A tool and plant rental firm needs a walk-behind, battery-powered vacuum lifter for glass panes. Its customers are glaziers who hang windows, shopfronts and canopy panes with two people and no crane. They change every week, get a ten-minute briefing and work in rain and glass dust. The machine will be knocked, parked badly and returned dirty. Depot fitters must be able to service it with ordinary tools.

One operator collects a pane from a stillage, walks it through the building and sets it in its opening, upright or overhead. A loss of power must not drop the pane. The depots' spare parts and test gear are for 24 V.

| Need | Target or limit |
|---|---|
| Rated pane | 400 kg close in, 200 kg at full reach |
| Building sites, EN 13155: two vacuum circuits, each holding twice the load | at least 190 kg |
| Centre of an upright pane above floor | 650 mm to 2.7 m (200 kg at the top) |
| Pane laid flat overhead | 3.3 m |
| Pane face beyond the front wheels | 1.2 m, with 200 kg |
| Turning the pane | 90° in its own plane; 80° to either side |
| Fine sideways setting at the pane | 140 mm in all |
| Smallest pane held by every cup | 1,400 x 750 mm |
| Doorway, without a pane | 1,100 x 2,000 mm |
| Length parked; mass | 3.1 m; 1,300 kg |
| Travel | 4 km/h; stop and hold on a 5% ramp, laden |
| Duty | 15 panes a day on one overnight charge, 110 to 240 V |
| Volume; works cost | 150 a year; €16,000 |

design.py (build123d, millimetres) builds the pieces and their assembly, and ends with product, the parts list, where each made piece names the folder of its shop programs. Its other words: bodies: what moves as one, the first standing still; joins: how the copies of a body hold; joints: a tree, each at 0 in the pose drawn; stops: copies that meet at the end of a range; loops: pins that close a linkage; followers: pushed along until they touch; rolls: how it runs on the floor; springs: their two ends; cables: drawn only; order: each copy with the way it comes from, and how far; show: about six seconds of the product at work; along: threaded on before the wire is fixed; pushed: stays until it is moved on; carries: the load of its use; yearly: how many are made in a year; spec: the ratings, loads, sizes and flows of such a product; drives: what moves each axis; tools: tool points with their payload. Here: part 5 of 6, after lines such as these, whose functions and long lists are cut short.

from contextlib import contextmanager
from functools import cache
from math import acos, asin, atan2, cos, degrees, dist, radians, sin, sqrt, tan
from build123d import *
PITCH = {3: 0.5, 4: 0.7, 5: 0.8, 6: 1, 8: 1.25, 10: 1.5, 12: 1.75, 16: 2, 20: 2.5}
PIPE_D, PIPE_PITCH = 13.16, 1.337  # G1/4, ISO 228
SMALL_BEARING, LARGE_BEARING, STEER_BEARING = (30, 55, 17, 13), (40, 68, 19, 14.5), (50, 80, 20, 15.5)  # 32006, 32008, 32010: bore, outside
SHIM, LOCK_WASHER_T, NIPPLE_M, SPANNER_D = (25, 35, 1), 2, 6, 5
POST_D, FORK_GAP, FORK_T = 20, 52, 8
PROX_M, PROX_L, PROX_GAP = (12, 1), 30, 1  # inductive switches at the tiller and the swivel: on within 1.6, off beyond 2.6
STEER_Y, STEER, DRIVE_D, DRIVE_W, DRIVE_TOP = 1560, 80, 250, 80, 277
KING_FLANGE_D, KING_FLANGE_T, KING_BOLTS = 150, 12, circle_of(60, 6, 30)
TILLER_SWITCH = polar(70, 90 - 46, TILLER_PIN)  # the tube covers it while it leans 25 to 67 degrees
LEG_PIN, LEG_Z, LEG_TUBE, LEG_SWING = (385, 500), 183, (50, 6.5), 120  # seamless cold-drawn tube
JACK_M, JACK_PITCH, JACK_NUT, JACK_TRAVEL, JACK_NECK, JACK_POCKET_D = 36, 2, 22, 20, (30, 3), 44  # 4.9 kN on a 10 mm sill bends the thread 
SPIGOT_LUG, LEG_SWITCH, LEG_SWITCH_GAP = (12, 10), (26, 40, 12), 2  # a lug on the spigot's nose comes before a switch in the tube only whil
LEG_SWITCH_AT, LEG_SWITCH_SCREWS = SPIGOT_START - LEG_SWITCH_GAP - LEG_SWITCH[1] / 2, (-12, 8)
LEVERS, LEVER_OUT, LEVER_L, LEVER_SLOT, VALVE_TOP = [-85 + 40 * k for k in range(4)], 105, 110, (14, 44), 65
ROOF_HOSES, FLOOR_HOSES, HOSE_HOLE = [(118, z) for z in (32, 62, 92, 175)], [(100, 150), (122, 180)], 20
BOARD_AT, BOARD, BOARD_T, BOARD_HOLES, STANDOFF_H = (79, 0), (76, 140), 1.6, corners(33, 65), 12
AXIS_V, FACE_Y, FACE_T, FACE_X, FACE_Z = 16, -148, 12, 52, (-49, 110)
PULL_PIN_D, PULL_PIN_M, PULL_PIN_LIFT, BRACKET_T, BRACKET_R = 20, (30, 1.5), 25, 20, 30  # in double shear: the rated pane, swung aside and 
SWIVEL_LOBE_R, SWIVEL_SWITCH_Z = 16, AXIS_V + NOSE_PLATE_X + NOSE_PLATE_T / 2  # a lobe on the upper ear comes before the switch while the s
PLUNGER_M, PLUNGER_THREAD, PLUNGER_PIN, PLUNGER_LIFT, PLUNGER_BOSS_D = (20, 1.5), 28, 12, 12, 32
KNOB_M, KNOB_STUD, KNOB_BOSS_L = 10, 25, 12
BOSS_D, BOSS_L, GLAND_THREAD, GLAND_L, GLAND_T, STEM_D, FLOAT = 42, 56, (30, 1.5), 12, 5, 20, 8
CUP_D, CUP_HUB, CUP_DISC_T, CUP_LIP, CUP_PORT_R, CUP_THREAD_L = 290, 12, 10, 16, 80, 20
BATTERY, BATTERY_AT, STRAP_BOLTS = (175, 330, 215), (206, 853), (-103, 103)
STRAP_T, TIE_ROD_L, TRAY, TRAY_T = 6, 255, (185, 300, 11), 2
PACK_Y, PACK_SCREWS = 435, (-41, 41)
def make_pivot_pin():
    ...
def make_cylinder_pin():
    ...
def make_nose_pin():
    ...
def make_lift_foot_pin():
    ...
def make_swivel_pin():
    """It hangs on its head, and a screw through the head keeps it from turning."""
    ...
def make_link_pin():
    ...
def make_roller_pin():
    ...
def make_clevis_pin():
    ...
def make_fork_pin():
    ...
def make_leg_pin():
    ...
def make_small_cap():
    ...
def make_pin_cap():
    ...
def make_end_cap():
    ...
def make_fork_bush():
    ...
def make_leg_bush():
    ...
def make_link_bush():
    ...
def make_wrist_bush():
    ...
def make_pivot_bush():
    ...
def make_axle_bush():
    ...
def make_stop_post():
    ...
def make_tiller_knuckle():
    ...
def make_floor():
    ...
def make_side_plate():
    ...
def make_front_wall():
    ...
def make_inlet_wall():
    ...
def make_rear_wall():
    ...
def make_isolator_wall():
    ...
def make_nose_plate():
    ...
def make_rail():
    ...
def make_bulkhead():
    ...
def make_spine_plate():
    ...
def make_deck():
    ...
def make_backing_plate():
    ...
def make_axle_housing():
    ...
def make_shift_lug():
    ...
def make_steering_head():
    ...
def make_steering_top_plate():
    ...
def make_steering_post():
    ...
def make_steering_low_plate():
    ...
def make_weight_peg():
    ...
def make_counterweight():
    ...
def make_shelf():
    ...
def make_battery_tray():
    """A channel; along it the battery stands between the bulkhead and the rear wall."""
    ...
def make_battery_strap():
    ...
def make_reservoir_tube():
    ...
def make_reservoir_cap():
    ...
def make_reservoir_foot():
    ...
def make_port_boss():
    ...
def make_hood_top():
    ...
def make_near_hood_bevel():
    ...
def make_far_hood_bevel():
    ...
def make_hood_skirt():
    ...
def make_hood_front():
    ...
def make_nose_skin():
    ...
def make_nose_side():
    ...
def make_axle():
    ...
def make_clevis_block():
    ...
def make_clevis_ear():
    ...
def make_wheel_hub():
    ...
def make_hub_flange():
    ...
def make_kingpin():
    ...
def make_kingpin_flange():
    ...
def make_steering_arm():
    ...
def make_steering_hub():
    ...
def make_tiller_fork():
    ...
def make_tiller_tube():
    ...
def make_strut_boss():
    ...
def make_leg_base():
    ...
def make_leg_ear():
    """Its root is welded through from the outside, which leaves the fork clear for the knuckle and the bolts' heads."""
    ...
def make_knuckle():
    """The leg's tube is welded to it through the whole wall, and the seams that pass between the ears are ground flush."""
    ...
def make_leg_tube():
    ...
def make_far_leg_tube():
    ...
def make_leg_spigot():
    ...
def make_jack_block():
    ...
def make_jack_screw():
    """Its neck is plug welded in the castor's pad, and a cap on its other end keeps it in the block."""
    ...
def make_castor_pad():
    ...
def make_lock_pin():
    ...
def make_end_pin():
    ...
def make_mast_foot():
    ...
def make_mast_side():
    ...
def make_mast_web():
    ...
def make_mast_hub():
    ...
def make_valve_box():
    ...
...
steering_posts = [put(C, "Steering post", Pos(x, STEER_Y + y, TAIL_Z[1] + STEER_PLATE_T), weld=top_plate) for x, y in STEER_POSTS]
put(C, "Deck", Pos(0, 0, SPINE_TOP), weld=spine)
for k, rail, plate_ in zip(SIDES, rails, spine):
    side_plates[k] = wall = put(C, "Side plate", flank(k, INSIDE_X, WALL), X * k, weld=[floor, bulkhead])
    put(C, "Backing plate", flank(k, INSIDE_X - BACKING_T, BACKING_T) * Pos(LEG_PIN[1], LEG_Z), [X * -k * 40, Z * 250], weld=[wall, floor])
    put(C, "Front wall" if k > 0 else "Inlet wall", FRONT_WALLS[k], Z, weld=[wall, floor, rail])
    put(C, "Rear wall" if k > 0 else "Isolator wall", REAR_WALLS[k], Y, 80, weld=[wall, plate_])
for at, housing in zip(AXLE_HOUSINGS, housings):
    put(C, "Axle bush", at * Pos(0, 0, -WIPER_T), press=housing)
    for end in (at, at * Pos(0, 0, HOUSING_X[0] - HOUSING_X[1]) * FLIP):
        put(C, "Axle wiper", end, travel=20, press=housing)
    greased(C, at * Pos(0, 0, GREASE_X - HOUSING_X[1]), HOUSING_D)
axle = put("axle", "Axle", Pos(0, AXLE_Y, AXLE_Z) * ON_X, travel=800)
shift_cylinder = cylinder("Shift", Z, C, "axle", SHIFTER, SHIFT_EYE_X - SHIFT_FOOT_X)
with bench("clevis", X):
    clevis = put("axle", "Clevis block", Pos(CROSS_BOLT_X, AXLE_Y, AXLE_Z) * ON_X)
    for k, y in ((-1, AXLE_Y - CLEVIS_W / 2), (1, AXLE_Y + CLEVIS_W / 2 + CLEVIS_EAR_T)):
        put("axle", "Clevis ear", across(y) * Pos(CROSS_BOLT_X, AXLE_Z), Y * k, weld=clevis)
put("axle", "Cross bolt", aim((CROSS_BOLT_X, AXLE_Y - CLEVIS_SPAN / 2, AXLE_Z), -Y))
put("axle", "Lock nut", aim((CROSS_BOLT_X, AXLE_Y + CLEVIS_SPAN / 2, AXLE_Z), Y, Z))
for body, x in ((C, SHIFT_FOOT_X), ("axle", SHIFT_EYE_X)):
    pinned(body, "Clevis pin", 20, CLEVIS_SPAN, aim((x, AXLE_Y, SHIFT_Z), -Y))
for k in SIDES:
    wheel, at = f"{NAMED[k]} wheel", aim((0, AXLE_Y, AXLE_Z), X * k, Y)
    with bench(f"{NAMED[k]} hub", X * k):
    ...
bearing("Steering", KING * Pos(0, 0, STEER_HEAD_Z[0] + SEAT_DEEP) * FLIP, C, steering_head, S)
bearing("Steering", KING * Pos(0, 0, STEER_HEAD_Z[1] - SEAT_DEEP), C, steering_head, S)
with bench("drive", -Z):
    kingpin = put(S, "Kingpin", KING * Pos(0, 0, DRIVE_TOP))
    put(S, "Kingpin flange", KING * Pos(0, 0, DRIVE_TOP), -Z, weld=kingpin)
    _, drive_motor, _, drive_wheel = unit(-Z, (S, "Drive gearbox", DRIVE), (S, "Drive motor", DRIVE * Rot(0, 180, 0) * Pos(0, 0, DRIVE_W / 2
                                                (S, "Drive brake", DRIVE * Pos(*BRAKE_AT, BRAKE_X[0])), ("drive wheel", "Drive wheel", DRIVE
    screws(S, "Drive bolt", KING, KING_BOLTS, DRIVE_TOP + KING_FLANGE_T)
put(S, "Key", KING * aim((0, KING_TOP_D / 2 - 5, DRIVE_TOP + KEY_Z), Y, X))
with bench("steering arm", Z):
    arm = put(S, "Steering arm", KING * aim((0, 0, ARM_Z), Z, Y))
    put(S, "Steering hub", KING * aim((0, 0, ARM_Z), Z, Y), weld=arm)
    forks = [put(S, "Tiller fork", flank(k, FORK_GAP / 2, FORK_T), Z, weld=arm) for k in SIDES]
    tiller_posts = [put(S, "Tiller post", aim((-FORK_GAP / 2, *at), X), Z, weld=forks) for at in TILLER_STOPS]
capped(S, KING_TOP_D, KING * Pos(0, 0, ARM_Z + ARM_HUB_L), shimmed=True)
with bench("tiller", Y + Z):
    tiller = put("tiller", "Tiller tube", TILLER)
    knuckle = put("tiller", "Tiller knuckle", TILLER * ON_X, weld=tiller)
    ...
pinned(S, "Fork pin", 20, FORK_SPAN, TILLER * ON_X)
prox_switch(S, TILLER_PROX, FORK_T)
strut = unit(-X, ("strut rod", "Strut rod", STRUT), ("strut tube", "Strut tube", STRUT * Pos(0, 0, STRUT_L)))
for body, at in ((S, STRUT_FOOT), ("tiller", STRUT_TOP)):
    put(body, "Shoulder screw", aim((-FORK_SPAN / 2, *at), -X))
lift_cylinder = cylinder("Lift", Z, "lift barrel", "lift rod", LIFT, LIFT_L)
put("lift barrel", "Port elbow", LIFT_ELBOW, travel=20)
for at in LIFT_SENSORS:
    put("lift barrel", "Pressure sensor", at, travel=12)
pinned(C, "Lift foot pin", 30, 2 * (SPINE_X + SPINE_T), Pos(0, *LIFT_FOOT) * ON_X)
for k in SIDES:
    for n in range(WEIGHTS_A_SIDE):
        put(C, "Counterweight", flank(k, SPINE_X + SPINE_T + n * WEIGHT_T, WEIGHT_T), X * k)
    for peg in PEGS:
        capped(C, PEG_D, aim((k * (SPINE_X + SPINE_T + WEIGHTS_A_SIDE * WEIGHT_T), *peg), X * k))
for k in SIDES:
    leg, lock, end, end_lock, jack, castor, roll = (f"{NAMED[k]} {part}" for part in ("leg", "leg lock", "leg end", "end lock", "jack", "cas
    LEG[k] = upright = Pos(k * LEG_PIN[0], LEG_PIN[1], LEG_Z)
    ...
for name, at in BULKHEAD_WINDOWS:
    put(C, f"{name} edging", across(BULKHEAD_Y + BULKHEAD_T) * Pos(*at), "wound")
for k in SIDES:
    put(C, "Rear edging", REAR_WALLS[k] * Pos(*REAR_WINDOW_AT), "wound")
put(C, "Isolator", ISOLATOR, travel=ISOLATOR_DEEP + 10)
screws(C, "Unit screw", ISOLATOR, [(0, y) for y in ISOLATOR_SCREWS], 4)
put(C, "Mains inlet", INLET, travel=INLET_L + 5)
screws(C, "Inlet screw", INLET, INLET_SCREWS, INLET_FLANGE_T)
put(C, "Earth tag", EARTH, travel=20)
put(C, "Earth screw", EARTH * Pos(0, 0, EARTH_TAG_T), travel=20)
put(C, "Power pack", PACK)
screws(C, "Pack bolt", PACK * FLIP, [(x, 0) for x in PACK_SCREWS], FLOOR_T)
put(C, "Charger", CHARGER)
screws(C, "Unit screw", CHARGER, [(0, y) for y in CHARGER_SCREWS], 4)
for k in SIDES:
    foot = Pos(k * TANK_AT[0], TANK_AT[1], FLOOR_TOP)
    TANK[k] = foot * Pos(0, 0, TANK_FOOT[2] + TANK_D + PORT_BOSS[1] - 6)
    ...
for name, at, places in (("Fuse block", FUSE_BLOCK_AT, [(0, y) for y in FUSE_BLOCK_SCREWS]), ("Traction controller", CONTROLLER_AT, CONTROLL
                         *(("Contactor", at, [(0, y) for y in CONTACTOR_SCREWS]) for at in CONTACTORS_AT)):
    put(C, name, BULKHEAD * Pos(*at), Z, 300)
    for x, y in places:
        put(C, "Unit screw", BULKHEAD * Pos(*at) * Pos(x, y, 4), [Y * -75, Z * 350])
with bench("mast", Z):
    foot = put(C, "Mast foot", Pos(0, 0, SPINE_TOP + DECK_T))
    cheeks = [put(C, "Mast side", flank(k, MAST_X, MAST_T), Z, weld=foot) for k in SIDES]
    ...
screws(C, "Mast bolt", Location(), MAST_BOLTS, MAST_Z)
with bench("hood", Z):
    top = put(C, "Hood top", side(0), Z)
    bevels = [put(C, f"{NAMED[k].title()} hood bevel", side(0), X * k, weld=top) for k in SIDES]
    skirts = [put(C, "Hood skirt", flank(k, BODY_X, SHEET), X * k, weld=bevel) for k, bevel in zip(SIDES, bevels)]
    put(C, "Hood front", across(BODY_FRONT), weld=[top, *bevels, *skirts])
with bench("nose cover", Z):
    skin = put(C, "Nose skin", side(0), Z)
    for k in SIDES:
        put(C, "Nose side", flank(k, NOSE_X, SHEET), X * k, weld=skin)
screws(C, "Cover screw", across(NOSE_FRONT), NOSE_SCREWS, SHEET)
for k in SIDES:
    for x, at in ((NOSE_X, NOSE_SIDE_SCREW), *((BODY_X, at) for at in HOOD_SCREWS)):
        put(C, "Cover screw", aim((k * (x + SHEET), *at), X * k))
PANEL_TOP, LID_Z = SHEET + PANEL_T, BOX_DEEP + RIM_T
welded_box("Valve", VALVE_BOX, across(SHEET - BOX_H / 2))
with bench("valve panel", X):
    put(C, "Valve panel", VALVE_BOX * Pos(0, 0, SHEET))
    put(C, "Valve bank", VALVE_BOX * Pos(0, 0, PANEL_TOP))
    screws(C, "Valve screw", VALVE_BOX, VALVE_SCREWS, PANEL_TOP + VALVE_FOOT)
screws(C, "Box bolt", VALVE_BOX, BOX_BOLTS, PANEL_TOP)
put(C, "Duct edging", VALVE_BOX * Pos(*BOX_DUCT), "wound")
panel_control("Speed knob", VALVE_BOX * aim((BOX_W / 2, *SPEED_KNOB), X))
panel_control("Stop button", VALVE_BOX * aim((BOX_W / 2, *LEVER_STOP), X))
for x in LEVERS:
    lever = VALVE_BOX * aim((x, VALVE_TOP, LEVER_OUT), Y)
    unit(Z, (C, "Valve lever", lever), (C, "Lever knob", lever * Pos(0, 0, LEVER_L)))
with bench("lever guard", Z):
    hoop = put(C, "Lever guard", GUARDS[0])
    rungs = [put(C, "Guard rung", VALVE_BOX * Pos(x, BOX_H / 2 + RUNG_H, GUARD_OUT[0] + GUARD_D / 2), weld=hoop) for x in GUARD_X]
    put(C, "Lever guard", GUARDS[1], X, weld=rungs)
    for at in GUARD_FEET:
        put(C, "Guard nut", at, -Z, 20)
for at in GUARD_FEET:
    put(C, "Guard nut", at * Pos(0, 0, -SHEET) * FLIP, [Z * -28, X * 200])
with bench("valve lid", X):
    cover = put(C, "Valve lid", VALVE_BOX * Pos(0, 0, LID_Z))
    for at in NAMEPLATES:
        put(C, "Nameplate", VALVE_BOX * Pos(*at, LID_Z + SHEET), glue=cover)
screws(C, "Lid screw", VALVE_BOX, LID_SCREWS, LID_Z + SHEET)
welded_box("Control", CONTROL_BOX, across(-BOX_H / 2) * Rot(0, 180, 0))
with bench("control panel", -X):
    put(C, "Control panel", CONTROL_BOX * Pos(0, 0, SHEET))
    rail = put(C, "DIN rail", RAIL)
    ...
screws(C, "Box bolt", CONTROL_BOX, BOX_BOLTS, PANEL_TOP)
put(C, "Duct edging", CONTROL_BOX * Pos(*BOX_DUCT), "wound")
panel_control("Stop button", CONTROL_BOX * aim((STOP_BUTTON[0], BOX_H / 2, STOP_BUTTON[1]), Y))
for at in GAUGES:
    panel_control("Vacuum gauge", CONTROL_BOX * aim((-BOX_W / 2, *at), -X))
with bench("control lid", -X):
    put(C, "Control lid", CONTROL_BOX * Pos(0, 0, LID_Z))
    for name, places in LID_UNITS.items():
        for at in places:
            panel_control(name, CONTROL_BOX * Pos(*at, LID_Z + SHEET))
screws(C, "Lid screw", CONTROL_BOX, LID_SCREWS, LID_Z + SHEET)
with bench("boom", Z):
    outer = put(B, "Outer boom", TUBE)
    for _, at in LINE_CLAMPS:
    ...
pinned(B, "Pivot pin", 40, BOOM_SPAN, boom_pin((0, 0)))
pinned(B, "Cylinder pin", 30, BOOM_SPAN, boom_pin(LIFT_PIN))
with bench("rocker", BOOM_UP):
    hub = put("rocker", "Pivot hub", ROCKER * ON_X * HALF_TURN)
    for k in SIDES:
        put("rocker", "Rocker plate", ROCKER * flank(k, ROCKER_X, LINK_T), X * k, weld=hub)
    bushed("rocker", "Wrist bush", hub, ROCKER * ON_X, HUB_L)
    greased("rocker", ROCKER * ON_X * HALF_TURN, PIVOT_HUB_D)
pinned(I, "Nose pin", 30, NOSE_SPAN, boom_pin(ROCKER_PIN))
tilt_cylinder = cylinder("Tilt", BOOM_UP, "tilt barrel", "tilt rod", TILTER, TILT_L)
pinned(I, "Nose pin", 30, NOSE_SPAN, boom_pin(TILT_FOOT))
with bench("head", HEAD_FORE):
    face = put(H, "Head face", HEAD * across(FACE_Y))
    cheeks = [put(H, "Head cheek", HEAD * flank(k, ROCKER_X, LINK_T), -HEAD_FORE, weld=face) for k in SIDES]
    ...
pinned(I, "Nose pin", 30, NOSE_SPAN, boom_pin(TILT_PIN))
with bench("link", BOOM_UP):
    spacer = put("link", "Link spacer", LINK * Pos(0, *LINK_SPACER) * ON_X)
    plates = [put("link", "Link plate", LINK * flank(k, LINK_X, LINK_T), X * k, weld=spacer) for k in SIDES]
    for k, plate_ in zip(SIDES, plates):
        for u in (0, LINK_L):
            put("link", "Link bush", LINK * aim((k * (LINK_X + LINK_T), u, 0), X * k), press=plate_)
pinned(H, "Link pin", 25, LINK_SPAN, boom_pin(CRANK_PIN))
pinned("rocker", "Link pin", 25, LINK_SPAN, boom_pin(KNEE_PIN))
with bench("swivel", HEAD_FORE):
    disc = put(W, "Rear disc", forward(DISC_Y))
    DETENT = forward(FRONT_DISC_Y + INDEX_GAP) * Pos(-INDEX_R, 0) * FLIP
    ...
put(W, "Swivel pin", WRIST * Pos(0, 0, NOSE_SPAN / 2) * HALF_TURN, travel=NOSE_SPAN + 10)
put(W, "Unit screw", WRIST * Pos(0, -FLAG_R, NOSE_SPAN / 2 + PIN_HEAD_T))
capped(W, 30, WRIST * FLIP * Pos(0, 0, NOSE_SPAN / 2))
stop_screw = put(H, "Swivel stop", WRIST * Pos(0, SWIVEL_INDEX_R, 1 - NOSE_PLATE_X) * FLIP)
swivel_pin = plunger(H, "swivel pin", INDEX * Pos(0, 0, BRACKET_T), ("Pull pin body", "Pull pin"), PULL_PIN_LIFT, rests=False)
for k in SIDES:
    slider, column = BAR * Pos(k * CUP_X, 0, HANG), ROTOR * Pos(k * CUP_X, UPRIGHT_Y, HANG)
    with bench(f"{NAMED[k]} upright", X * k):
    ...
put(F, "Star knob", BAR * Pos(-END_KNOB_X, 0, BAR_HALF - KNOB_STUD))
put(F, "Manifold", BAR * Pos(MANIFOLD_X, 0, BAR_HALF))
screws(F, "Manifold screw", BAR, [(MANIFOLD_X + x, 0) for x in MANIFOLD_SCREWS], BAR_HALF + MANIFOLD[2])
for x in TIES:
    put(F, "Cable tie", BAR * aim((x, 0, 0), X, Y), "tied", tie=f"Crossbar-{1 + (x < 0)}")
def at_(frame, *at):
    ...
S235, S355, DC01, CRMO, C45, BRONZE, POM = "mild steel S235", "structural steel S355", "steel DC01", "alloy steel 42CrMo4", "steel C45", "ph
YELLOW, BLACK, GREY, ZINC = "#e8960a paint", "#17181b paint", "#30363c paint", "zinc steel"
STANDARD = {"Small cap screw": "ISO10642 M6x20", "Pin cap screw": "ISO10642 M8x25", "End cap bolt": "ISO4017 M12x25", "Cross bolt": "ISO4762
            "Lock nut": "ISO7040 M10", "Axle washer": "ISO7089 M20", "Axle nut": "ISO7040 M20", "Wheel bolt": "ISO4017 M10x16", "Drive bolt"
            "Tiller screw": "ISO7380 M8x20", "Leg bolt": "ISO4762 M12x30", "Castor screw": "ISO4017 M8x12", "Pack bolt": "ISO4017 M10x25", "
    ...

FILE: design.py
def made(material, finish, *names):
    return {name: {"folder": name.lower().replace(" ", "_"), "material": material, "finish": finish} for name in names}


def bought(what, *parts, material="steel", threads=()):
    """One bought unit: (piece, finish, grams) for each of its parts; the threads are those of the first."""
    return {name: {"bought": what, "material": material, "finish": finish, "grams": grams, **({"threads": list(threads)} if threads and not n else {})} for n, (name, finish, grams) in enumerate(parts)}


def thread(male, d, start, end, pitch=None):
    start, end = (at if isinstance(at, tuple) else (0, 0, at) for at in (start, end))
    return {"male": male, "d": d, "pitch": pitch or PITCH[d], "from": start, "to": end}


def port_threads(name):
    return [thread(False, PIPE_D, at_(port, 0, 0, 0), at_(port, 0, 0, -PORT_DEEP), PIPE_PITCH) for port in ports(name)]


# The G1/4 studs seat on sealing rings of their own, which aren't drawn
PIPE_STUD, BEZEL = [thread(True, PIPE_D, 0, -9, PIPE_PITCH)], [thread(True, 22, 0, -14, 1)]
DRIVE_FACE, LEVER_AT = DRIVE_TOP - DRIVE_D / 2, LEVER_OUT - PANEL_TOP
PIECES = {
    **made(S235, YELLOW, "Floor", "Battery tray", "Bulkhead", "Rail", "Shift lug", "Nose plate", "Side plate", "Front wall", "Inlet wall", "Rear wall", "Isolator wall", "Deck",
           "Steering low plate", "Steering top plate", "Stop post", "Clevis ear", "Clevis block", "Link spacer", "Plunger boss",
           "Knob boss", "Clamp foot", "Crossbar seat", "Jack block", "Stop ring"),
    **made(S355, YELLOW, "Axle housing", "Steering post", "Hoist bar", "Spine plate", "Weight peg", "Steering head", "Knuckle", "Leg tube", "Far leg tube", "Mast foot", "Mast side", "Mast web",
           "Mast hub", "Outer boom", "Pivot ear", "Lift lug", "Collar ear", "Collar top", "Pivot hub", "Rocker plate", "Link plate", "Head face", "Head cheek", "Head ear",
           "Index bracket", "Rear disc", "Spindle housing", "Upper swivel ear", "Lower swivel ear", "Rotor hub", "Front disc", "Crossbar", "Sleeve", "Upright",
           "Cup holder", "Cup boss", "Upper head ear", "Leg spigot", "Jack screw", "Castor pad", "Leg base", "Leg ear", "Backing plate"),
    **made(S355, BLACK, "Inner boom", "Inner end plate", "Nose cheek", "Kingpin", "Kingpin flange", "Steering arm", "Steering hub", "Tiller fork", "Tiller tube", "Tiller knuckle", "Strut boss"),
    **made(S355, GREY, "Wheel hub", "Hub flange"),
    **made(S235, BLACK, "Counterweight", "Reservoir tube", "Reservoir cap", "Reservoir foot", "Port boss", "Box rim"),
    **made(S235, ZINC, "Shelf", "Battery strap", "Valve panel", "Control panel", "Rigid line"),
    **made(S355, ZINC, "Lever guard", "Guard rung"),
    **made(DC01, BLACK, "Hood top", "Near hood bevel", "Far hood bevel", "Hood skirt", "Hood front", "Nose skin", "Nose side", "Valve box", "Control box", "Valve roof", "Control roof",
           "Box floor", "Valve lid", "Control lid"),
    **made(DC01, YELLOW, "Tail cover"),
    **made(DC01, ZINC, "Pad shim"),
    **made(CRMO, ZINC, "Pivot pin", "Cylinder pin", "Nose pin", "Lift foot pin", "Swivel pin", "Roller pin", "Clevis pin", "Fork pin", "Leg pin", "Spindle", "Cup stem", "Lock pin", "End pin"),
    **made(CRMO, "chrome", "Axle", "Link pin"),
    **made(C45, ZINC, "Small cap", "Pin cap", "End cap", "Roller"),
    **made(BRONZE, "bronze", "Wrist bush", "Pivot bush", "Axle bush", "Gland"),
    **made(POM, "white plastic", "Mouth pad", "Tail pad"),
    **made("aluminium 5052-H32", "aluminium", "Nameplate"),
    **made("spring steel", "steel", "Cup spring"),
    **made("FR4", "green plastic", "Driver board"),
    **{name: {"bought": what} for name, what in STANDARD.items()},
    **bought("hydraulic cylinder 63/35 x 570, 18 MPa, with a load-holding valve on each port and an emergency lowering valve", ("Lift barrel", BLACK, 9700), ("Lift rod", "chrome", 5500), ("Lift eye", BLACK, 950), threads=port_threads("Lift")),
    **bought("hydraulic cylinder 50/35 x 600, 18 MPa, with stop tube and a load-holding valve on each port", ("Reach barrel", BLACK, 9300), ("Reach rod", "chrome", 7500), ("Reach eye", BLACK, 750),
             threads=port_threads("Reach")),
    **bought("hydraulic cylinder 80/35 x 344, 18 MPa, with a load-holding valve on each port", ("Tilt barrel", BLACK, 8900), ("Tilt rod", "chrome", 4200), ("Tilt eye", BLACK, 300)),
    **bought("hydraulic cylinder 40/22 x 100, 18 MPa, with a pilot check valve on each port", ("Shift barrel", BLACK, 2600), ("Shift rod", "chrome", 850), ("Shift eye", BLACK, 300)),
    **bought("hose end DN6 with G1/4 banjo elbow", ("Port elbow", "brass", 130), threads=PIPE_STUD),
    **bought("pressure transducer G1/4, 0 to 25 MPa, 24 V, 4 to 20 mA", ("Pressure sensor", "stainless steel", 50), material="stainless steel", threads=PIPE_STUD),
    **bought("draw-wire length sensor 1250 mm with two-axis inclinometer, 24 V, CAN in and out", ("Boom sensor", "black plastic", 240), material="PA6"),
    **bought("inclinometer 360 degrees with one switch input, 24 V, CAN", ("Head sensor", "black plastic", 70), material="PA6"),
    **bought("inductive switch M12 x 1, flush, 2 mm, 24 V, make contact", ("Prox switch", "nickel", 20), material="brass", threads=[thread(True, PROX_M[0], 0, PROX_L, PROX_M[1])]),
    **bought("thin lock nut M12 x 1", ("Prox nut", "nickel", 4), material="brass", threads=[thread(False, PROX_M[0], 0, 4, PROX_M[1])]),
    **bought("inductive block switch 40 x 26 x 12, 4 mm, 24 V, make contact, with coiled lead", ("Leg switch", "black plastic", 25), material="PA6",
             threads=[thread(False, 4, (0, y, 0), (0, y, LEG_SWITCH[2])) for y in LEG_SWITCH_SCREWS]),
    **bought("push-in strain relief bush 9 mm for 3 mm cable", ("Lead bush", "black rubber", 0.6), material="rubber CR"),
    **bought("wire eye M6", ("Wire eye", ZINC, 4)),
    **bought("PTFE-lined steel-backed bush ISO 3547 20 x 23 x 20", ("Fork bush", "tin", 15)),
    **bought("PTFE-lined steel-backed bush ISO 3547 25 x 28 x 12, 140 MPa in slow swing", ("Link bush", "tin", 11)),
    **bought("PTFE-lined steel-backed bush ISO 3547 40 x 44 x 20, 140 MPa in slow swing", ("Leg bush", "tin", 39)),
    **bought("steel-cased rod wiper 50 x 58 x 5/7", ("Axle wiper", "black rubber", 10), material="rubber NBR"),
    **bought("spring pin ISO 8752 10 x 16", ("Stop peg", "blackened steel", 6)),
    **bought("weld nut DIN 929 M8", ("Shelf nut", ZINC, 5), threads=[thread(False, 8, 0, 6.5)]),
    **bought("drive wheel unit 250 x 80: motor 24 V 1200 W, gearbox 20:1, spring-applied brake 24 V 20 Nm", ("Drive gearbox", "dark grey paint", 14000), ("Drive motor", BLACK, 11000), ("Drive brake", "#8a7458 paint", 2000),
             ("Drive wheel", "black rubber", 6000), threads=[thread(False, 10, (z, DRIVE_FACE, x), (z, DRIVE_FACE - 20, x)) for x, z in KING_BOLTS]),
    **bought("wheel 360 x 100, solid rubber tyre on a steel rim", ("Tyre", "black rubber", 8000), ("Rim", GREY, 3300)),
    **bought("taper roller bearing 32006 with Nilos ring", ("Wheel bearing cup", "steel", 60), ("Wheel bearing cone", "steel", 110)),
    **bought("taper roller bearing 32008 with Nilos ring", ("Large bearing cup", "steel", 95), ("Large bearing cone", "steel", 180)),
    **bought("taper roller bearing 32010 with Nilos ring", ("Steering bearing cup", "steel", 130), ("Steering bearing cone", "steel", 245)),
    **bought("shaft seal 42 x 55 x 7", ("Hub seal", "black rubber", 12), material="rubber NBR"),
    **bought("parallel key DIN 6885 A 12 x 8 x 40", ("Key", "steel", 28)),
    **bought("shim rings DIN 988 25 x 35, a pack of 1 mm", ("Shim pack", "steel", 4)),
    **bought("wedge-locking washer pair DIN 25201 M12", ("Lock washer", ZINC, 3)),
    **bought("grease nipple DIN 71412 A M6", ("Grease nipple", ZINC, 3), threads=[thread(True, NIPPLE_M, 0, -5.5)]),
    **bought("ring terminal M5 on a toothed washer", ("Earth tag", "brass", 0.7), material="brass"),
    **bought("rubber edge strip for 8 mm plate, 250 long", ("Rear edging", "black rubber", 10), material="rubber CR"),
    **bought("rubber edge strip for 10 mm plate, 270 long", ("Corner edging", "black rubber", 12), material="rubber CR"),
    **bought("rubber edge strip for 10 mm plate, 470 long", ("Middle edging", "black rubber", 22), material="rubber CR"),
    **bought("rubber edge strip for 14 mm plate, 210 long", ("Duct edging", "black rubber", 11), material="rubber CR"),
    **bought("threaded rod DIN 976 M8 x 255", ("Tie rod", ZINC, 81), threads=[thread(True, 8, 0, TIE_ROD_L)]),
    **bought("tiller head 24 V with throttle wings, function keys, horn and belly switch", ("Tiller head", "black plastic", 1700), ("Belly switch", "#e0761c plastic", 60), material="PA6-GF30",
             threads=[thread(False, 8, (0, 21.8, -25), (0, 1.8, -25))]),
    **bought("gas spring 8/17, 700 N", ("Strut tube", BLACK, 160), ("Strut rod", "chrome", 60)),
    **bought("shoulder screw ISO 7379 10 x 20, M8", ("Shoulder screw", "blackened steel", 25), threads=[thread(True, 8, 0, -13)]),
    **bought("shoulder screw ISO 7379 10 x 70, M8", ("Holder bolt", "blackened steel", 58), threads=[thread(True, 8, 0, -13)]),
    **bought("flanged gland M20 x 1.5 for 12 mm", ("Hose gland", "nickel", 60), material="brass", threads=[thread(True, HOSE_HOLE, 0, -9, 1.5)]),
    **bought("gland lock nut M20 x 1.5", ("Gland nut", "nickel", 6), material="brass", threads=[thread(False, HOSE_HOLE, 0, 4, 1.5)]),
    **bought("rubber grommet 13 x 20 for 2 mm sheet", ("Grommet", "black rubber", 2), material="rubber CR"),
    **bought("vacuum gauge 44 mm, 0 to -1 bar, panel mounted", ("Vacuum gauge", "chrome", 70), material="brass", threads=BEZEL),
    **bought("swivel castor 100 x 40, cast nylon, 600 kg", ("Castor plate", ZINC, 500), ("Castor fork", ZINC, 450), ("Castor wheel", "white plastic", 400)),
    **bought("rubber buffer 30 x 25 M8", ("Buffer", "black rubber", 30), material="rubber NR", threads=[thread(True, 8, 0, -8)]),
    **bought("indexing plunger M20 x 1.5, hardened 12 mm pin, with return spring and rest position", ("Plunger body", ZINC, 60), ("Plunger pin", "black plastic", 75),
             threads=[thread(True, PLUNGER_M[0], 0, -PLUNGER_THREAD, PLUNGER_M[1])]),
    **bought("heavy indexing plunger M30 x 1.5, hardened 20 mm pin, stroke 25, with return spring", ("Pull pin body", ZINC, 200), ("Pull pin", "black plastic", 250),
             threads=[thread(True, PULL_PIN_M[0], 0, -BRACKET_T, PULL_PIN_M[1])]),
    **bought("star knob DIN 6336 50, stud M10 x 25", ("Star knob", "black plastic", 50), threads=[thread(True, KNOB_M, KNOB_STUD, 0)]),
    **bought("vacuum cup 290 mm, EPDM on an aluminium disc", ("Cup disc", "aluminium", 1500), ("Cup seal", "grey rubber", 900), material="aluminium",
             threads=[thread(False, 16, 0, CUP_THREAD_L), thread(False, PIPE_D, (CUP_PORT_R, 0, CUP_HUB), (CUP_PORT_R, 0, CUP_HUB + CUP_DISC_T), PIPE_PITCH)]),
    **bought("cloth cover with elastic hem for a 290 mm cup", ("Cup cover", "#dcdcd6 fabric", 25), material="fabric"),
    **bought("ball valve G1/4 with push-in socket 8 mm", ("Cup valve", "nickel", 70), material="brass", threads=PIPE_STUD),
    **bought("check valve G1/4 with push-in socket 8 mm", ("Check valve", "brass", 60), material="brass", threads=PIPE_STUD),
    **bought("vacuum filter G1/4 with water trap and push-in socket 8 mm", ("Vacuum filter", "grey plastic", 90), material="PA6", threads=PIPE_STUD),
    **bought("vacuum switch G1/4, 24 V, two volt-free contacts", ("Vacuum switch", "black plastic", 80), material="PA6", threads=PIPE_STUD),
    **bought("push-in manifold 8 mm, two separate through bores with an inlet each", ("Manifold", "aluminium", 160), material="aluminium"),
    **bought("cable tie 5 x 300", ("Cable tie", "white plastic", 2), material="PA6"),
    **bought("twin pipe clamp half DIN 3015-3, group 1D, 8 mm", ("Clamp half", "#0c5a4a plastic", 9), material="PP"),
    **bought("cover plate DIN 3015-3", ("Clamp plate", ZINC, 23)),
    **bought("hose end DN6 with cutting-ring nut 8L", ("Hose end", ZINC, 75)),
    **bought("AGM battery 12 V 100 Ah", ("Battery", "dark grey plastic", 31000), material="PP", threads=[thread(False, 8, (x, y, BATTERY[2] + POLE_H), (x, y, BATTERY[2] + 2)) for x, y in POLES]),
    **bought("self-adhesive foam strip 10 x 7, 1 m", ("Battery liner", "black rubber", 7), material="foam"),
    **bought("hydraulic power pack 24 V 2000 W, 2.1 cc gear pump, 6 L tank, relief at 18 MPa", ("Power pack", "grey paint", 21000), threads=[thread(False, 10, (x, 0, 0), (x, 0, 22)) for x in PACK_SCREWS]),
    **bought("battery charger 110-240 V to 24 V 15 A, with volt-free drive-inhibit contact", ("Charger", "aluminium", 2200), material="aluminium"),
    **bought("traction controller 24 V, 250 A peak, with brake output", ("Traction controller", "black plastic", 1100), material="aluminium"),
    **bought("contactor 24 V 250 A, breaks 1500 A", ("Contactor", "black plastic", 720), material="bakelite"),
    **bought("twin battery terminal fuse, 250 A and 40 A", ("Main fuse", "black plastic", 170), material="bakelite"),
    **bought("rubber terminal boot", ("Pole cover", "red rubber", 6), material="rubber CR"),
    **bought("battery isolator 300 A, panel mounted, IP67, with lockable handle", ("Isolator", "red plastic", 350), material="PA6"),
    **bought("alkaline battery 6LR61 9 V in a holder with a sliding lid", ("Backup cell", "black plastic", 60), material="ABS"),
    **bought("covered blade fuse block with minus bar, fuses 10 A, 15 A and 20 A", ("Fuse block", "black plastic", 50), material="PA6"),
    **bought("locking mains inlet 250 V 16 A, IP65, D-size flange", ("Mains inlet", "black plastic", 20), material="PA6"),
    **bought("diaphragm vacuum pump 24 V 45 W, 30 L/min, to -0.9 bar, on rubber feet", ("Vacuum pump", "aluminium", 1600), material="aluminium"),
    **bought("bistable solenoid valve 3/2 for vacuum, two coils 24 V 5 W, with detent and position switch", ("Grip valve", "blue plastic", 380), material="aluminium",
             threads=[thread(False, PIPE_D, (0, GRIP_PORT_Y, GRIP_VALVE[2]), (0, GRIP_PORT_Y, GRIP_VALVE[2] - PORT_DEEP), PIPE_PITCH)]),
    **bought("valve bank: proportional three-way flow regulator 0 to 8 L/min 24 V 20 W, four 4/3 solenoid sections 24 V 30 W with hand levers and lever switches, port reliefs for telescope out (11.5 MPa) and side shift out (4 MPa) and in (5.7 MPa)",
             ("Valve bank", "blackened steel", 10200), threads=[thread(False, 8, (x, VALVE_TOP, LEVER_AT), (x, VALVE_TOP - 16, LEVER_AT)) for x in LEVERS]),
    **bought("valve lever M8", ("Valve lever", "chrome", 80), ("Lever knob", "black plastic", 12), threads=[thread(True, 8, 0, -12)]),
    **bought("top-hat rail EN 60715 35 x 7.5", ("DIN rail", ZINC, 50)),
    **bought("PLC 24 V 5 W, 32 inputs (4 analogue), CAN, 16 outputs of 2 A (2 PWM) in two supply groups, with rail clip", ("PLC", "light grey plastic", 400), material="PC"),
    **bought("safety relay 24 V 2 W with rail clip", ("Stop relay", "yellow plastic", 180), material="PC"),
    **bought("hexagon standoff M3 x 12, male and female", ("Standoff", "brass", 2), material="brass", threads=[thread(True, 3, 0, -5), thread(False, 3, STANDOFF_H, STANDOFF_H - 7)]),
    **bought("emergency stop button 22 mm, two break contacts", ("Stop button", "red plastic", 60), material="PA6", threads=BEZEL),
    **bought("potentiometer 22 mm, 5 kOhm, with knob", ("Speed knob", "black plastic", 60), material="PA6", threads=BEZEL),
    **bought("key switch 22 mm, 24 V, three positions", ("Key switch", "chrome", 50), material="PA6", threads=BEZEL),
    **bought("battery gauge 22 mm, 24 V", ("Battery gauge", "black plastic", 30), material="PA6", threads=BEZEL),
    **bought("flashing sounder 22 mm, 6 to 30 V 0.5 W", ("Alarm", "red plastic", 30), material="PA6", threads=BEZEL),
    **bought("push button 22 mm, 24 V, two make contacts", ("Release button", "green plastic", 30), material="PA6", threads=BEZEL),
    **bought("push button 22 mm, 24 V, one make contact", ("Grip button", "blue plastic", 25), material="PA6", threads=BEZEL),
    **bought("panel nut M22 x 1", ("Panel nut", "black plastic", 3), material="PA6", threads=[thread(False, 22, 0, 6, 1)]),
}
PIECES["Tyre"]["material"], PIECES["Cup seal"]["material"], PIECES["Castor wheel"]["material"] = "rubber NR", "rubber EPDM", "PA6"
PIECES["Drive wheel"]["material"], PIECES["Lever knob"]["material"] = "TPU", "bakelite"
PIECES["Tiller post"] = {**PIECES["Stop post"], "finish": BLACK}
PIECES["Cheek clamp foot"] = {**PIECES["Clamp foot"], "finish": BLACK}
PIECES["Plunger boss"]["threads"] = [thread(False, PLUNGER_M[0], 0, PLUNGER_THREAD, PLUNGER_M[1])]
PIECES["Index bracket"]["threads"] = [thread(False, PULL_PIN_M[0], 0, BRACKET_T, PULL_PIN_M[1])]
PIECES["Jack block"]["threads"] = [thread(False, JACK_M, LEG_TUBE[0] / 2, LEG_TUBE[0] / 2 - JACK_NUT, JACK_PITCH)]
PIECES["Jack screw"]["threads"] = [thread(True, JACK_M, 0, -JACK_NUT - JACK_TRAVEL, JACK_PITCH)]
PIECES["Tiller fork"]["threads"] = [thread(False, PROX_M[0], (*TILLER_SWITCH, 0), (*TILLER_SWITCH, FORK_T), PROX_M[1])]
PIECES["Head face"]["threads"] = [thread(False, PROX_M[0], (0, SWIVEL_SWITCH_Z, 0), (0, SWIVEL_SWITCH_Z, FACE_T), PROX_M[1])]
PIECES["Cup boss"]["threads"] = [thread(False, GLAND_THREAD[0], BOSS_L, BOSS_L - GLAND_L - 2, GLAND_THREAD[1])]
PIECES["Gland"]["threads"] = [thread(True, GLAND_THREAD[0], -3, -GLAND_L, GLAND_THREAD[1])]


def both_legs(moves):
    return {f"{NAMED[k]} {name}": value for k in SIDES for name, value in moves.items()}


def copies(piece, places):
    return [place * piece for place in places]

if __name__ == "__main__":
    assembly = Compound(children=[
        *copies(make_floor(), PLACE["Floor"]),  # Floor
        *copies(make_battery_tray(), PLACE["Battery tray"]),  # Battery tray
        *copies(make_bulkhead(), PLACE["Bulkhead"]),  # Bulkhead
        *copies(make_rail(), PLACE["Rail"]),  # Rail
        *copies(make_axle_housing(), PLACE["Axle housing"]),  # Axle housing
        *copies(make_shift_lug(), PLACE["Shift lug"]),  # Shift lug
        *copies(make_nose_plate(), PLACE["Nose plate"]),  # Nose plate
        *copies(make_spine_plate(), PLACE["Spine plate"]),  # Spine plate
        *copies(make_weight_peg(), PLACE["Weight peg"]),  # Weight peg
        *copies(make_steering_low_plate(), PLACE["Steering low plate"]),  # Steering low plate
        *copies(make_steering_top_plate(), PLACE["Steering top plate"]),  # Steering top plate
        *copies(make_steering_head(), PLACE["Steering head"]),  # Steering head
        *copies(make_steering_post(), PLACE["Steering post"]),  # Steering post
        *copies(make_deck(), PLACE["Deck"]),  # Deck
        *copies(make_side_plate(), PLACE["Side plate"]),  # Side plate
        *copies(make_backing_plate(), PLACE["Backing plate"]),  # Backing plate
        *copies(make_front_wall(), PLACE["Front wall"]),  # Front wall
        *copies(make_rear_wall(), PLACE["Rear wall"]),  # Rear wall
        *copies(make_isolator_wall(), PLACE["Isolator wall"]),  # Isolator wall
        *copies(make_inlet_wall(), PLACE["Inlet wall"]),  # Inlet wall
        *copies(make_axle_bush(), PLACE["Axle bush"]),  # Axle bush
        *copies(make_axle_wiper(), PLACE["Axle wiper"]),  # Axle wiper
        *copies(make_grease_nipple(), PLACE["Grease nipple"]),  # Grease nipple
        *copies(make_axle(), PLACE["Axle"]),  # Axle
        *copies(barrel("Shift"), PLACE["Shift barrel"]),  # Shift barrel
        *copies(piston_rod("Shift"), PLACE["Shift rod"]),  # Shift rod
        *copies(rod_eye("Shift"), PLACE["Shift eye"]),  # Shift eye
        *copies(make_clevis_block(), PLACE["Clevis block"]),  # Clevis block
        *copies(make_clevis_ear(), PLACE["Clevis ear"]),  # Clevis ear
        *copies(standard(STANDARD["Cross bolt"]), PLACE["Cross bolt"]),  # Cross bolt
        *copies(standard(STANDARD["Lock nut"]), PLACE["Lock nut"]),  # Lock nut
        *copies(make_clevis_pin(), PLACE["Clevis pin"]),  # Clevis pin
        *copies(make_small_cap(), PLACE["Small cap"]),  # Small cap
        *copies(standard(STANDARD["Small cap screw"]), PLACE["Small cap screw"]),  # Small cap screw
        *copies(make_wheel_hub(), PLACE["Wheel hub"]),  # Wheel hub
        *copies(make_hub_flange(), PLACE["Hub flange"]),  # Hub flange
        *copies(bearing_cup(SMALL_BEARING), PLACE["Wheel bearing cup"]),  # Wheel bearing cup
        *copies(bearing_cone(SMALL_BEARING), PLACE["Wheel bearing cone"]),  # Wheel bearing cone
        *copies(make_hub_seal(), PLACE["Hub seal"]),  # Hub seal
        *copies(standard(STANDARD["Axle washer"]), PLACE["Axle washer"]),  # Axle washer
        *copies(standard(STANDARD["Axle nut"]), PLACE["Axle nut"]),  # Axle nut
        *copies(make_tyre(), PLACE["Tyre"]),  # Tyre
        *copies(make_rim(), PLACE["Rim"]),  # Rim
        *copies(standard(STANDARD["Wheel bolt"]), PLACE["Wheel bolt"]),  # Wheel bolt
        *copies(bearing_cup(STEER_BEARING), PLACE["Steering bearing cup"]),  # Steering bearing cup
        *copies(bearing_cone(STEER_BEARING), PLACE["Steering bearing cone"]),  # Steering bearing cone
        *copies(make_kingpin(), PLACE["Kingpin"]),  # Kingpin
        *copies(make_kingpin_flange(), PLACE["Kingpin flange"]),  # Kingpin flange
        *copies(make_drive_gearbox(), PLACE["Drive gearbox"]),  # Drive gearbox
        *copies(make_drive_motor(), PLACE["Drive motor"]),  # Drive motor
        *copies(make_drive_brake(), PLACE["Drive brake"]),  # Drive brake
        *copies(make_drive_wheel(), PLACE["Drive wheel"]),  # Drive wheel
        *copies(standard(STANDARD["Drive bolt"]), PLACE["Drive bolt"]),  # Drive bolt
        *copies(make_key(), PLACE["Key"]),  # Key
        *copies(make_steering_arm(), PLACE["Steering arm"]),  # Steering arm
        *copies(make_steering_hub(), PLACE["Steering hub"]),  # Steering hub
        *copies(make_tiller_fork(), PLACE["Tiller fork"]),  # Tiller fork
        *copies(make_stop_post(), PLACE["Tiller post"]),  # Tiller post
        *copies(make_shim_pack(), PLACE["Shim pack"]),  # Shim pack
        *copies(make_end_cap(), PLACE["End cap"]),  # End cap
        *copies(make_lock_washer(), PLACE["Lock washer"]),  # Lock washer
        *copies(standard(STANDARD["End cap bolt"]), PLACE["End cap bolt"]),  # End cap bolt
        *copies(make_tiller_tube(), PLACE["Tiller tube"]),  # Tiller tube
        *copies(make_tiller_knuckle(), PLACE["Tiller knuckle"]),  # Tiller knuckle
        *copies(make_strut_boss(), PLACE["Strut boss"]),  # Strut boss
        *copies(make_fork_bush(), PLACE["Fork bush"]),  # Fork bush
        *copies(make_tiller_head(), PLACE["Tiller head"]),  # Tiller head
        *copies(make_belly_switch(), PLACE["Belly switch"]),  # Belly switch
        *copies(standard(STANDARD["Tiller screw"]), PLACE["Tiller screw"]),  # Tiller screw
        *copies(make_fork_pin(), PLACE["Fork pin"]),  # Fork pin
        *copies(make_prox_switch(), PLACE["Prox switch"]),  # Prox switch
        *copies(make_prox_nut(), PLACE["Prox nut"]),  # Prox nut
        *copies(make_strut_rod(), PLACE["Strut rod"]),  # Strut rod
        *copies(make_strut_tube(), PLACE["Strut tube"]),  # Strut tube
        *copies(make_shoulder_screw(), PLACE["Shoulder screw"]),  # Shoulder screw
        *copies(barrel("Lift"), PLACE["Lift barrel"]),  # Lift barrel
        *copies(piston_rod("Lift"), PLACE["Lift rod"]),  # Lift rod
        *copies(rod_eye("Lift"), PLACE["Lift eye"]),  # Lift eye
        *copies(make_port_elbow(), PLACE["Port elbow"]),  # Port elbow
        *copies(make_pressure_sensor(), PLACE["Pressure sensor"]),  # Pressure sensor
        *copies(make_lift_foot_pin(), PLACE["Lift foot pin"]),  # Lift foot pin
        *copies(make_pin_cap(), PLACE["Pin cap"]),  # Pin cap
        *copies(standard(STANDARD["Pin cap screw"]), PLACE["Pin cap screw"]),  # Pin cap screw
        *copies(make_counterweight(), PLACE["Counterweight"]),  # Counterweight
        *copies(make_leg_base(), PLACE["Leg base"]),  # Leg base
        *copies(make_leg_ear(), PLACE["Leg ear"]),  # Leg ear
        *copies(make_stop_post(), PLACE["Stop post"]),  # Stop post
        *copies(standard(STANDARD["Leg bolt"]), PLACE["Leg bolt"]),  # Leg bolt
        *copies(make_buffer(), PLACE["Buffer"]),  # Buffer
        *copies(make_leg_tube(), PLACE["Leg tube"]),  # Leg tube
        *copies(make_far_leg_tube(), PLACE["Far leg tube"]),  # Far leg tube
        *copies(make_lead_bush(), PLACE["Lead bush"]),  # Lead bush
        *copies(make_leg_switch(), PLACE["Leg switch"]),  # Leg switch
        *copies(standard(STANDARD["Leg switch screw"]), PLACE["Leg switch screw"]),  # Leg switch screw
        *copies(make_knuckle(), PLACE["Knuckle"]),  # Knuckle
        *copies(make_leg_bush(), PLACE["Leg bush"]),  # Leg bush
        *copies(make_jack_block(), PLACE["Jack block"]),  # Jack block
        *copies(make_leg_spigot(), PLACE["Leg spigot"]),  # Leg spigot
        *copies(standard(STANDARD["Keeper screw"]), PLACE["Keeper screw"]),  # Keeper screw
        *copies(make_end_pin(), PLACE["End pin"]),  # End pin
        *copies(make_jack_screw(), PLACE["Jack screw"]),  # Jack screw
        *copies(make_castor_pad(), PLACE["Castor pad"]),  # Castor pad
        *copies(make_castor_plate(), PLACE["Castor plate"]),  # Castor plate
        *copies(make_castor_fork(), PLACE["Castor fork"]),  # Castor fork
        *copies(make_castor_wheel(), PLACE["Castor wheel"]),  # Castor wheel
        *copies(standard(STANDARD["Castor screw"]), PLACE["Castor screw"]),  # Castor screw
        *copies(make_leg_pin(), PLACE["Leg pin"]),  # Leg pin
        *copies(make_lock_pin(), PLACE["Lock pin"]),  # Lock pin
        *copies(make_middle_edging(), PLACE["Middle edging"]),  # Middle edging
        *copies(make_corner_edging(), PLACE["Corner edging"]),  # Corner edging
        *copies(make_rear_edging(), PLACE["Rear edging"]),  # Rear edging
        *copies(make_mains_inlet(), PLACE["Mains inlet"]),  # Mains inlet
        *copies(standard(STANDARD["Inlet screw"]), PLACE["Inlet screw"]),  # Inlet screw
        *copies(make_earth_tag(), PLACE["Earth tag"]),  # Earth tag
        *copies(standard(STANDARD["Earth screw"]), PLACE["Earth screw"]),  # Earth screw
        *copies(make_power_pack(), PLACE["Power pack"]),  # Power pack
        *copies(standard(STANDARD["Pack bolt"]), PLACE["Pack bolt"]),  # Pack bolt
        *copies(make_charger(), PLACE["Charger"]),  # Charger
        *copies(standard(STANDARD["Unit screw"]), PLACE["Unit screw"]),  # Unit screw
        *copies(make_reservoir_tube(), PLACE["Reservoir tube"]),  # Reservoir tube
        *copies(make_port_boss(), PLACE["Port boss"]),  # Port boss
        *copies(make_reservoir_cap(), PLACE["Reservoir cap"]),  # Reservoir cap
        *copies(make_reservoir_foot(), PLACE["Reservoir foot"]),  # Reservoir foot
        *copies(make_vacuum_switch(), PLACE["Vacuum switch"]),  # Vacuum switch
        *copies(make_vacuum_filter(), PLACE["Vacuum filter"]),  # Vacuum filter
        *copies(make_check_valve(), PLACE["Check valve"]),  # Check valve
        *copies(standard(STANDARD["Reservoir screw"]), PLACE["Reservoir screw"]),  # Reservoir screw
        *copies(make_battery_liner(), PLACE["Battery liner"]),  # Battery liner
        *copies(make_battery(), PLACE["Battery"]),  # Battery
        *copies(make_tie_rod(), PLACE["Tie rod"]),  # Tie rod
        *copies(make_battery_strap(), PLACE["Battery strap"]),  # Battery strap
        *copies(standard(STANDARD["Strap nut"]), PLACE["Strap nut"]),  # Strap nut
        *copies(make_main_fuse(), PLACE["Main fuse"]),  # Main fuse
        *copies(standard(STANDARD["Pole bolt"]), PLACE["Pole bolt"]),  # Pole bolt
        *copies(make_pole_cover(), PLACE["Pole cover"]),  # Pole cover
        *copies(make_shelf(), PLACE["Shelf"]),  # Shelf
        *copies(make_shelf_nut(), PLACE["Shelf nut"]),  # Shelf nut
        *copies(make_vacuum_pump(), PLACE["Vacuum pump"]),  # Vacuum pump
        *copies(standard(STANDARD["Shelf unit screw"]), PLACE["Shelf unit screw"]),  # Shelf unit screw
        *copies(make_grip_valve(), PLACE["Grip valve"]),  # Grip valve
        *copies(standard(STANDARD["Shelf washer"]), PLACE["Shelf washer"]),  # Shelf washer
        *copies(standard(STANDARD["Shelf screw"]), PLACE["Shelf screw"]),  # Shelf screw
        *copies(make_fuse_block(), PLACE["Fuse block"]),  # Fuse block
        *copies(make_controller(), PLACE["Traction controller"]),  # Traction controller
        *copies(make_contactor(), PLACE["Contactor"]),  # Contactor
        *copies(make_isolator(), PLACE["Isolator"]),  # Isolator
        *copies(make_mast_foot(), PLACE["Mast foot"]),  # Mast foot
        *copies(make_mast_side(), PLACE["Mast side"]),  # Mast side
        *copies(make_mast_web(), PLACE["Mast web"]),  # Mast web
        *copies(make_mast_hub(), PLACE["Mast hub"]),  # Mast hub
        *copies(make_pivot_bush(), PLACE["Pivot bush"]),  # Pivot bush
        *copies(standard(STANDARD["Mast bolt"]), PLACE["Mast bolt"]),  # Mast bolt
        *copies(make_hood_top(), PLACE["Hood top"]),  # Hood top
        *copies(make_near_hood_bevel(), PLACE["Near hood bevel"]),  # Near hood bevel
        *copies(make_far_hood_bevel(), PLACE["Far hood bevel"]),  # Far hood bevel
        *copies(make_hood_skirt(), PLACE["Hood skirt"]),  # Hood skirt
        *copies(make_hood_front(), PLACE["Hood front"]),  # Hood front
        *copies(make_nose_skin(), PLACE["Nose skin"]),  # Nose skin
        *copies(make_nose_side(), PLACE["Nose side"]),  # Nose side
        *copies(standard(STANDARD["Cover screw"]), PLACE["Cover screw"]),  # Cover screw
        *copies(make_valve_box(), PLACE["Valve box"]),  # Valve box
        *copies(make_valve_roof(), PLACE["Valve roof"]),  # Valve roof
        *copies(make_box_floor(), PLACE["Box floor"]),  # Box floor
        *copies(make_box_rim(), PLACE["Box rim"]),  # Box rim
        *copies(make_grommet(), PLACE["Grommet"]),  # Grommet
        *copies(make_hose_gland(), PLACE["Hose gland"]),  # Hose gland
        *copies(make_gland_nut(), PLACE["Gland nut"]),  # Gland nut
        *copies(make_valve_panel(), PLACE["Valve panel"]),  # Valve panel
        *copies(make_valve_bank(), PLACE["Valve bank"]),  # Valve bank
        *copies(standard(STANDARD["Valve screw"]), PLACE["Valve screw"]),  # Valve screw
        *copies(standard(STANDARD["Box bolt"]), PLACE["Box bolt"]),  # Box bolt
        *copies(make_duct_edging(), PLACE["Duct edging"]),  # Duct edging
        *copies(panel_unit(*UNIT_HEADS["Speed knob"]), PLACE["Speed knob"]),  # Speed knob
        *copies(make_panel_nut(), PLACE["Panel nut"]),  # Panel nut
        *copies(make_valve_lever(), PLACE["Valve lever"]),  # Valve lever
        *copies(make_lever_knob(), PLACE["Lever knob"]),  # Lever knob
        *copies(make_lever_guard(), PLACE["Lever guard"]),  # Lever guard
        *copies(make_guard_rung(), PLACE["Guard rung"]),  # Guard rung
        *copies(standard(STANDARD["Guard nut"]), PLACE["Guard nut"]),  # Guard nut
        *copies(make_valve_lid(), PLACE["Valve lid"]),  # Valve lid
        *copies(make_nameplate(), PLACE["Nameplate"]),  # Nameplate
        *copies(standard(STANDARD["Lid screw"]), PLACE["Lid screw"]),  # Lid screw
        *copies(make_control_box(), PLACE["Control box"]),  # Control box
        *copies(make_control_roof(), PLACE["Control roof"]),  # Control roof
        *copies(make_control_panel(), PLACE["Control panel"]),  # Control panel
        *copies(make_din_rail(), PLACE["DIN rail"]),  # DIN rail
        *copies(standard(STANDARD["Rail screw"]), PLACE["Rail screw"]),  # Rail screw
        *copies(make_stop_relay(), PLACE["Stop relay"]),  # Stop relay
        *copies(make_plc(), PLACE["PLC"]),  # PLC
        *copies(make_standoff(), PLACE["Standoff"]),  # Standoff
        *copies(make_driver_board(), PLACE["Driver board"]),  # Driver board
        *copies(standard(STANDARD["Board screw"]), PLACE["Board screw"]),  # Board screw
        *copies(make_backup_cell(), PLACE["Backup cell"]),  # Backup cell
        *copies(panel_unit(*UNIT_HEADS["Stop button"]), PLACE["Stop button"]),  # Stop button
        *copies(make_control_lid(), PLACE["Control lid"]),  # Control lid
        *copies(panel_unit(*UNIT_HEADS["Key switch"]), PLACE["Key switch"]),  # Key switch
        *copies(panel_unit(*UNIT_HEADS["Battery gauge"]), PLACE["Battery gauge"]),  # Battery gauge
        *copies(panel_unit(*UNIT_HEADS["Alarm"]), PLACE["Alarm"]),  # Alarm
        *copies(panel_unit(*UNIT_HEADS["Release button"]), PLACE["Release button"]),  # Release button
        *copies(panel_unit(*UNIT_HEADS["Grip button"]), PLACE["Grip button"]),  # Grip button
        *copies(panel_unit(*UNIT_HEADS["Vacuum gauge"]), PLACE["Vacuum gauge"]),  # Vacuum gauge
        *copies(make_outer_boom(), PLACE["Outer boom"]),  # Outer boom
        *copies(make_clamp_foot(), PLACE["Clamp foot"]),  # Clamp foot
        *copies(make_pivot_ear(), PLACE["Pivot ear"]),  # Pivot ear
        *copies(make_lift_lug(), PLACE["Lift lug"]),  # Lift lug
        *copies(make_hoist_bar(), PLACE["Hoist bar"]),  # Hoist bar
        *copies(make_collar_ear(), PLACE["Collar ear"]),  # Collar ear
        *copies(make_collar_top(), PLACE["Collar top"]),  # Collar top
        *copies(make_inner_boom(), PLACE["Inner boom"]),  # Inner boom
        *copies(make_inner_end_plate(), PLACE["Inner end plate"]),  # Inner end plate
        *copies(make_nose_cheek(), PLACE["Nose cheek"]),  # Nose cheek
        *copies(make_clamp_foot(), PLACE["Cheek clamp foot"]),  # Cheek clamp foot
        *copies(make_pad_shim(), PLACE["Pad shim"]),  # Pad shim
        *copies(make_tail_pad(), PLACE["Tail pad"]),  # Tail pad
        *copies(standard(STANDARD["Pad screw"]), PLACE["Pad screw"]),  # Pad screw
        *copies(make_mouth_pad(), PLACE["Mouth pad"]),  # Mouth pad
        *copies(standard(STANDARD["Pad insert"]), PLACE["Pad insert"]),  # Pad insert
        *copies(standard(STANDARD["Mouth screw"]), PLACE["Mouth screw"]),  # Mouth screw
        *copies(make_roller(), PLACE["Roller"]),  # Roller
        *copies(make_roller_pin(), PLACE["Roller pin"]),  # Roller pin
        *copies(make_boom_sensor(), PLACE["Boom sensor"]),  # Boom sensor
        *copies(standard(STANDARD["Sensor screw"]), PLACE["Sensor screw"]),  # Sensor screw
        *copies(make_wire_eye(), PLACE["Wire eye"]),  # Wire eye
        *copies(make_tail_cover(), PLACE["Tail cover"]),  # Tail cover
        *copies(standard(STANDARD["Tail screw"]), PLACE["Tail screw"]),  # Tail screw
        *copies(barrel("Reach"), PLACE["Reach barrel"]),  # Reach barrel
        *copies(piston_rod("Reach"), PLACE["Reach rod"]),  # Reach rod
        *copies(rod_eye("Reach"), PLACE["Reach eye"]),  # Reach eye
        *copies(make_cylinder_pin(), PLACE["Cylinder pin"]),  # Cylinder pin
        *copies(make_nose_pin(), PLACE["Nose pin"]),  # Nose pin
        *copies(make_clamp_half(), PLACE["Clamp half"]),  # Clamp half
        *copies(make_rigid_line(), PLACE["Rigid line"]),  # Rigid line
        *copies(make_hose_end(), PLACE["Hose end"]),  # Hose end
        *copies(make_clamp_plate(), PLACE["Clamp plate"]),  # Clamp plate
        *copies(standard(STANDARD["Clamp bolt"]), PLACE["Clamp bolt"]),  # Clamp bolt
        *copies(make_pivot_pin(), PLACE["Pivot pin"]),  # Pivot pin
        *copies(make_pivot_hub(), PLACE["Pivot hub"]),  # Pivot hub
        *copies(make_rocker_plate(), PLACE["Rocker plate"]),  # Rocker plate
        *copies(make_wrist_bush(), PLACE["Wrist bush"]),  # Wrist bush
        *copies(barrel("Tilt"), PLACE["Tilt barrel"]),  # Tilt barrel
        *copies(piston_rod("Tilt"), PLACE["Tilt rod"]),  # Tilt rod
        *copies(rod_eye("Tilt"), PLACE["Tilt eye"]),  # Tilt eye
        *copies(make_head_face(), PLACE["Head face"]),  # Head face
        *copies(make_head_cheek(), PLACE["Head cheek"]),  # Head cheek
        *copies(make_upper_head_ear(), PLACE["Upper head ear"]),  # Upper head ear
        *copies(make_head_ear(), PLACE["Head ear"]),  # Head ear
        *copies(make_index_bracket(), PLACE["Index bracket"]),  # Index bracket
        *copies(make_head_sensor(), PLACE["Head sensor"]),  # Head sensor

        *copies(standard(STANDARD["Head sensor screw"]), PLACE["Head sensor screw"]),  # Head sensor screw
        *copies(make_link_spacer(), PLACE["Link spacer"]),  # Link spacer
        *copies(make_link_plate(), PLACE["Link plate"]),  # Link plate
        *copies(make_link_bush(), PLACE["Link bush"]),  # Link bush
        *copies(make_link_pin(), PLACE["Link pin"]),  # Link pin
        *copies(make_rear_disc(), PLACE["Rear disc"]),  # Rear disc
        *copies(make_plunger_boss(), PLACE["Plunger boss"]),  # Plunger boss
        *copies(make_spindle_housing(), PLACE["Spindle housing"]),  # Spindle housing
        *copies(make_upper_swivel_ear(), PLACE["Upper swivel ear"]),  # Upper swivel ear
        *copies(make_lower_swivel_ear(), PLACE["Lower swivel ear"]),  # Lower swivel ear
        *copies(bearing_cup(LARGE_BEARING), PLACE["Large bearing cup"]),  # Large bearing cup
        *copies(bearing_cone(LARGE_BEARING), PLACE["Large bearing cone"]),  # Large bearing cone
        *copies(make_stop_peg(), PLACE["Stop peg"]),  # Stop peg
        *copies(make_stop_ring(), PLACE["Stop ring"]),  # Stop ring
        *copies(make_rotor_hub(), PLACE["Rotor hub"]),  # Rotor hub
        *copies(make_front_disc(), PLACE["Front disc"]),  # Front disc
        *copies(make_crossbar_seat(), PLACE["Crossbar seat"]),  # Crossbar seat
        *copies(make_crossbar(), PLACE["Crossbar"]),  # Crossbar
        *copies(make_knob_boss(), PLACE["Knob boss"]),  # Knob boss
        *copies(make_spindle(), PLACE["Spindle"]),  # Spindle
        *copies(make_plunger_body(), PLACE["Plunger body"]),  # Plunger body
        *copies(make_plunger_pin(), PLACE["Plunger pin"]),  # Plunger pin
        *copies(make_swivel_pin(), PLACE["Swivel pin"]),  # Swivel pin
        *copies(standard(STANDARD["Swivel stop"]), PLACE["Swivel stop"]),  # Swivel stop
        *copies(make_pull_pin_body(), PLACE["Pull pin body"]),  # Pull pin body
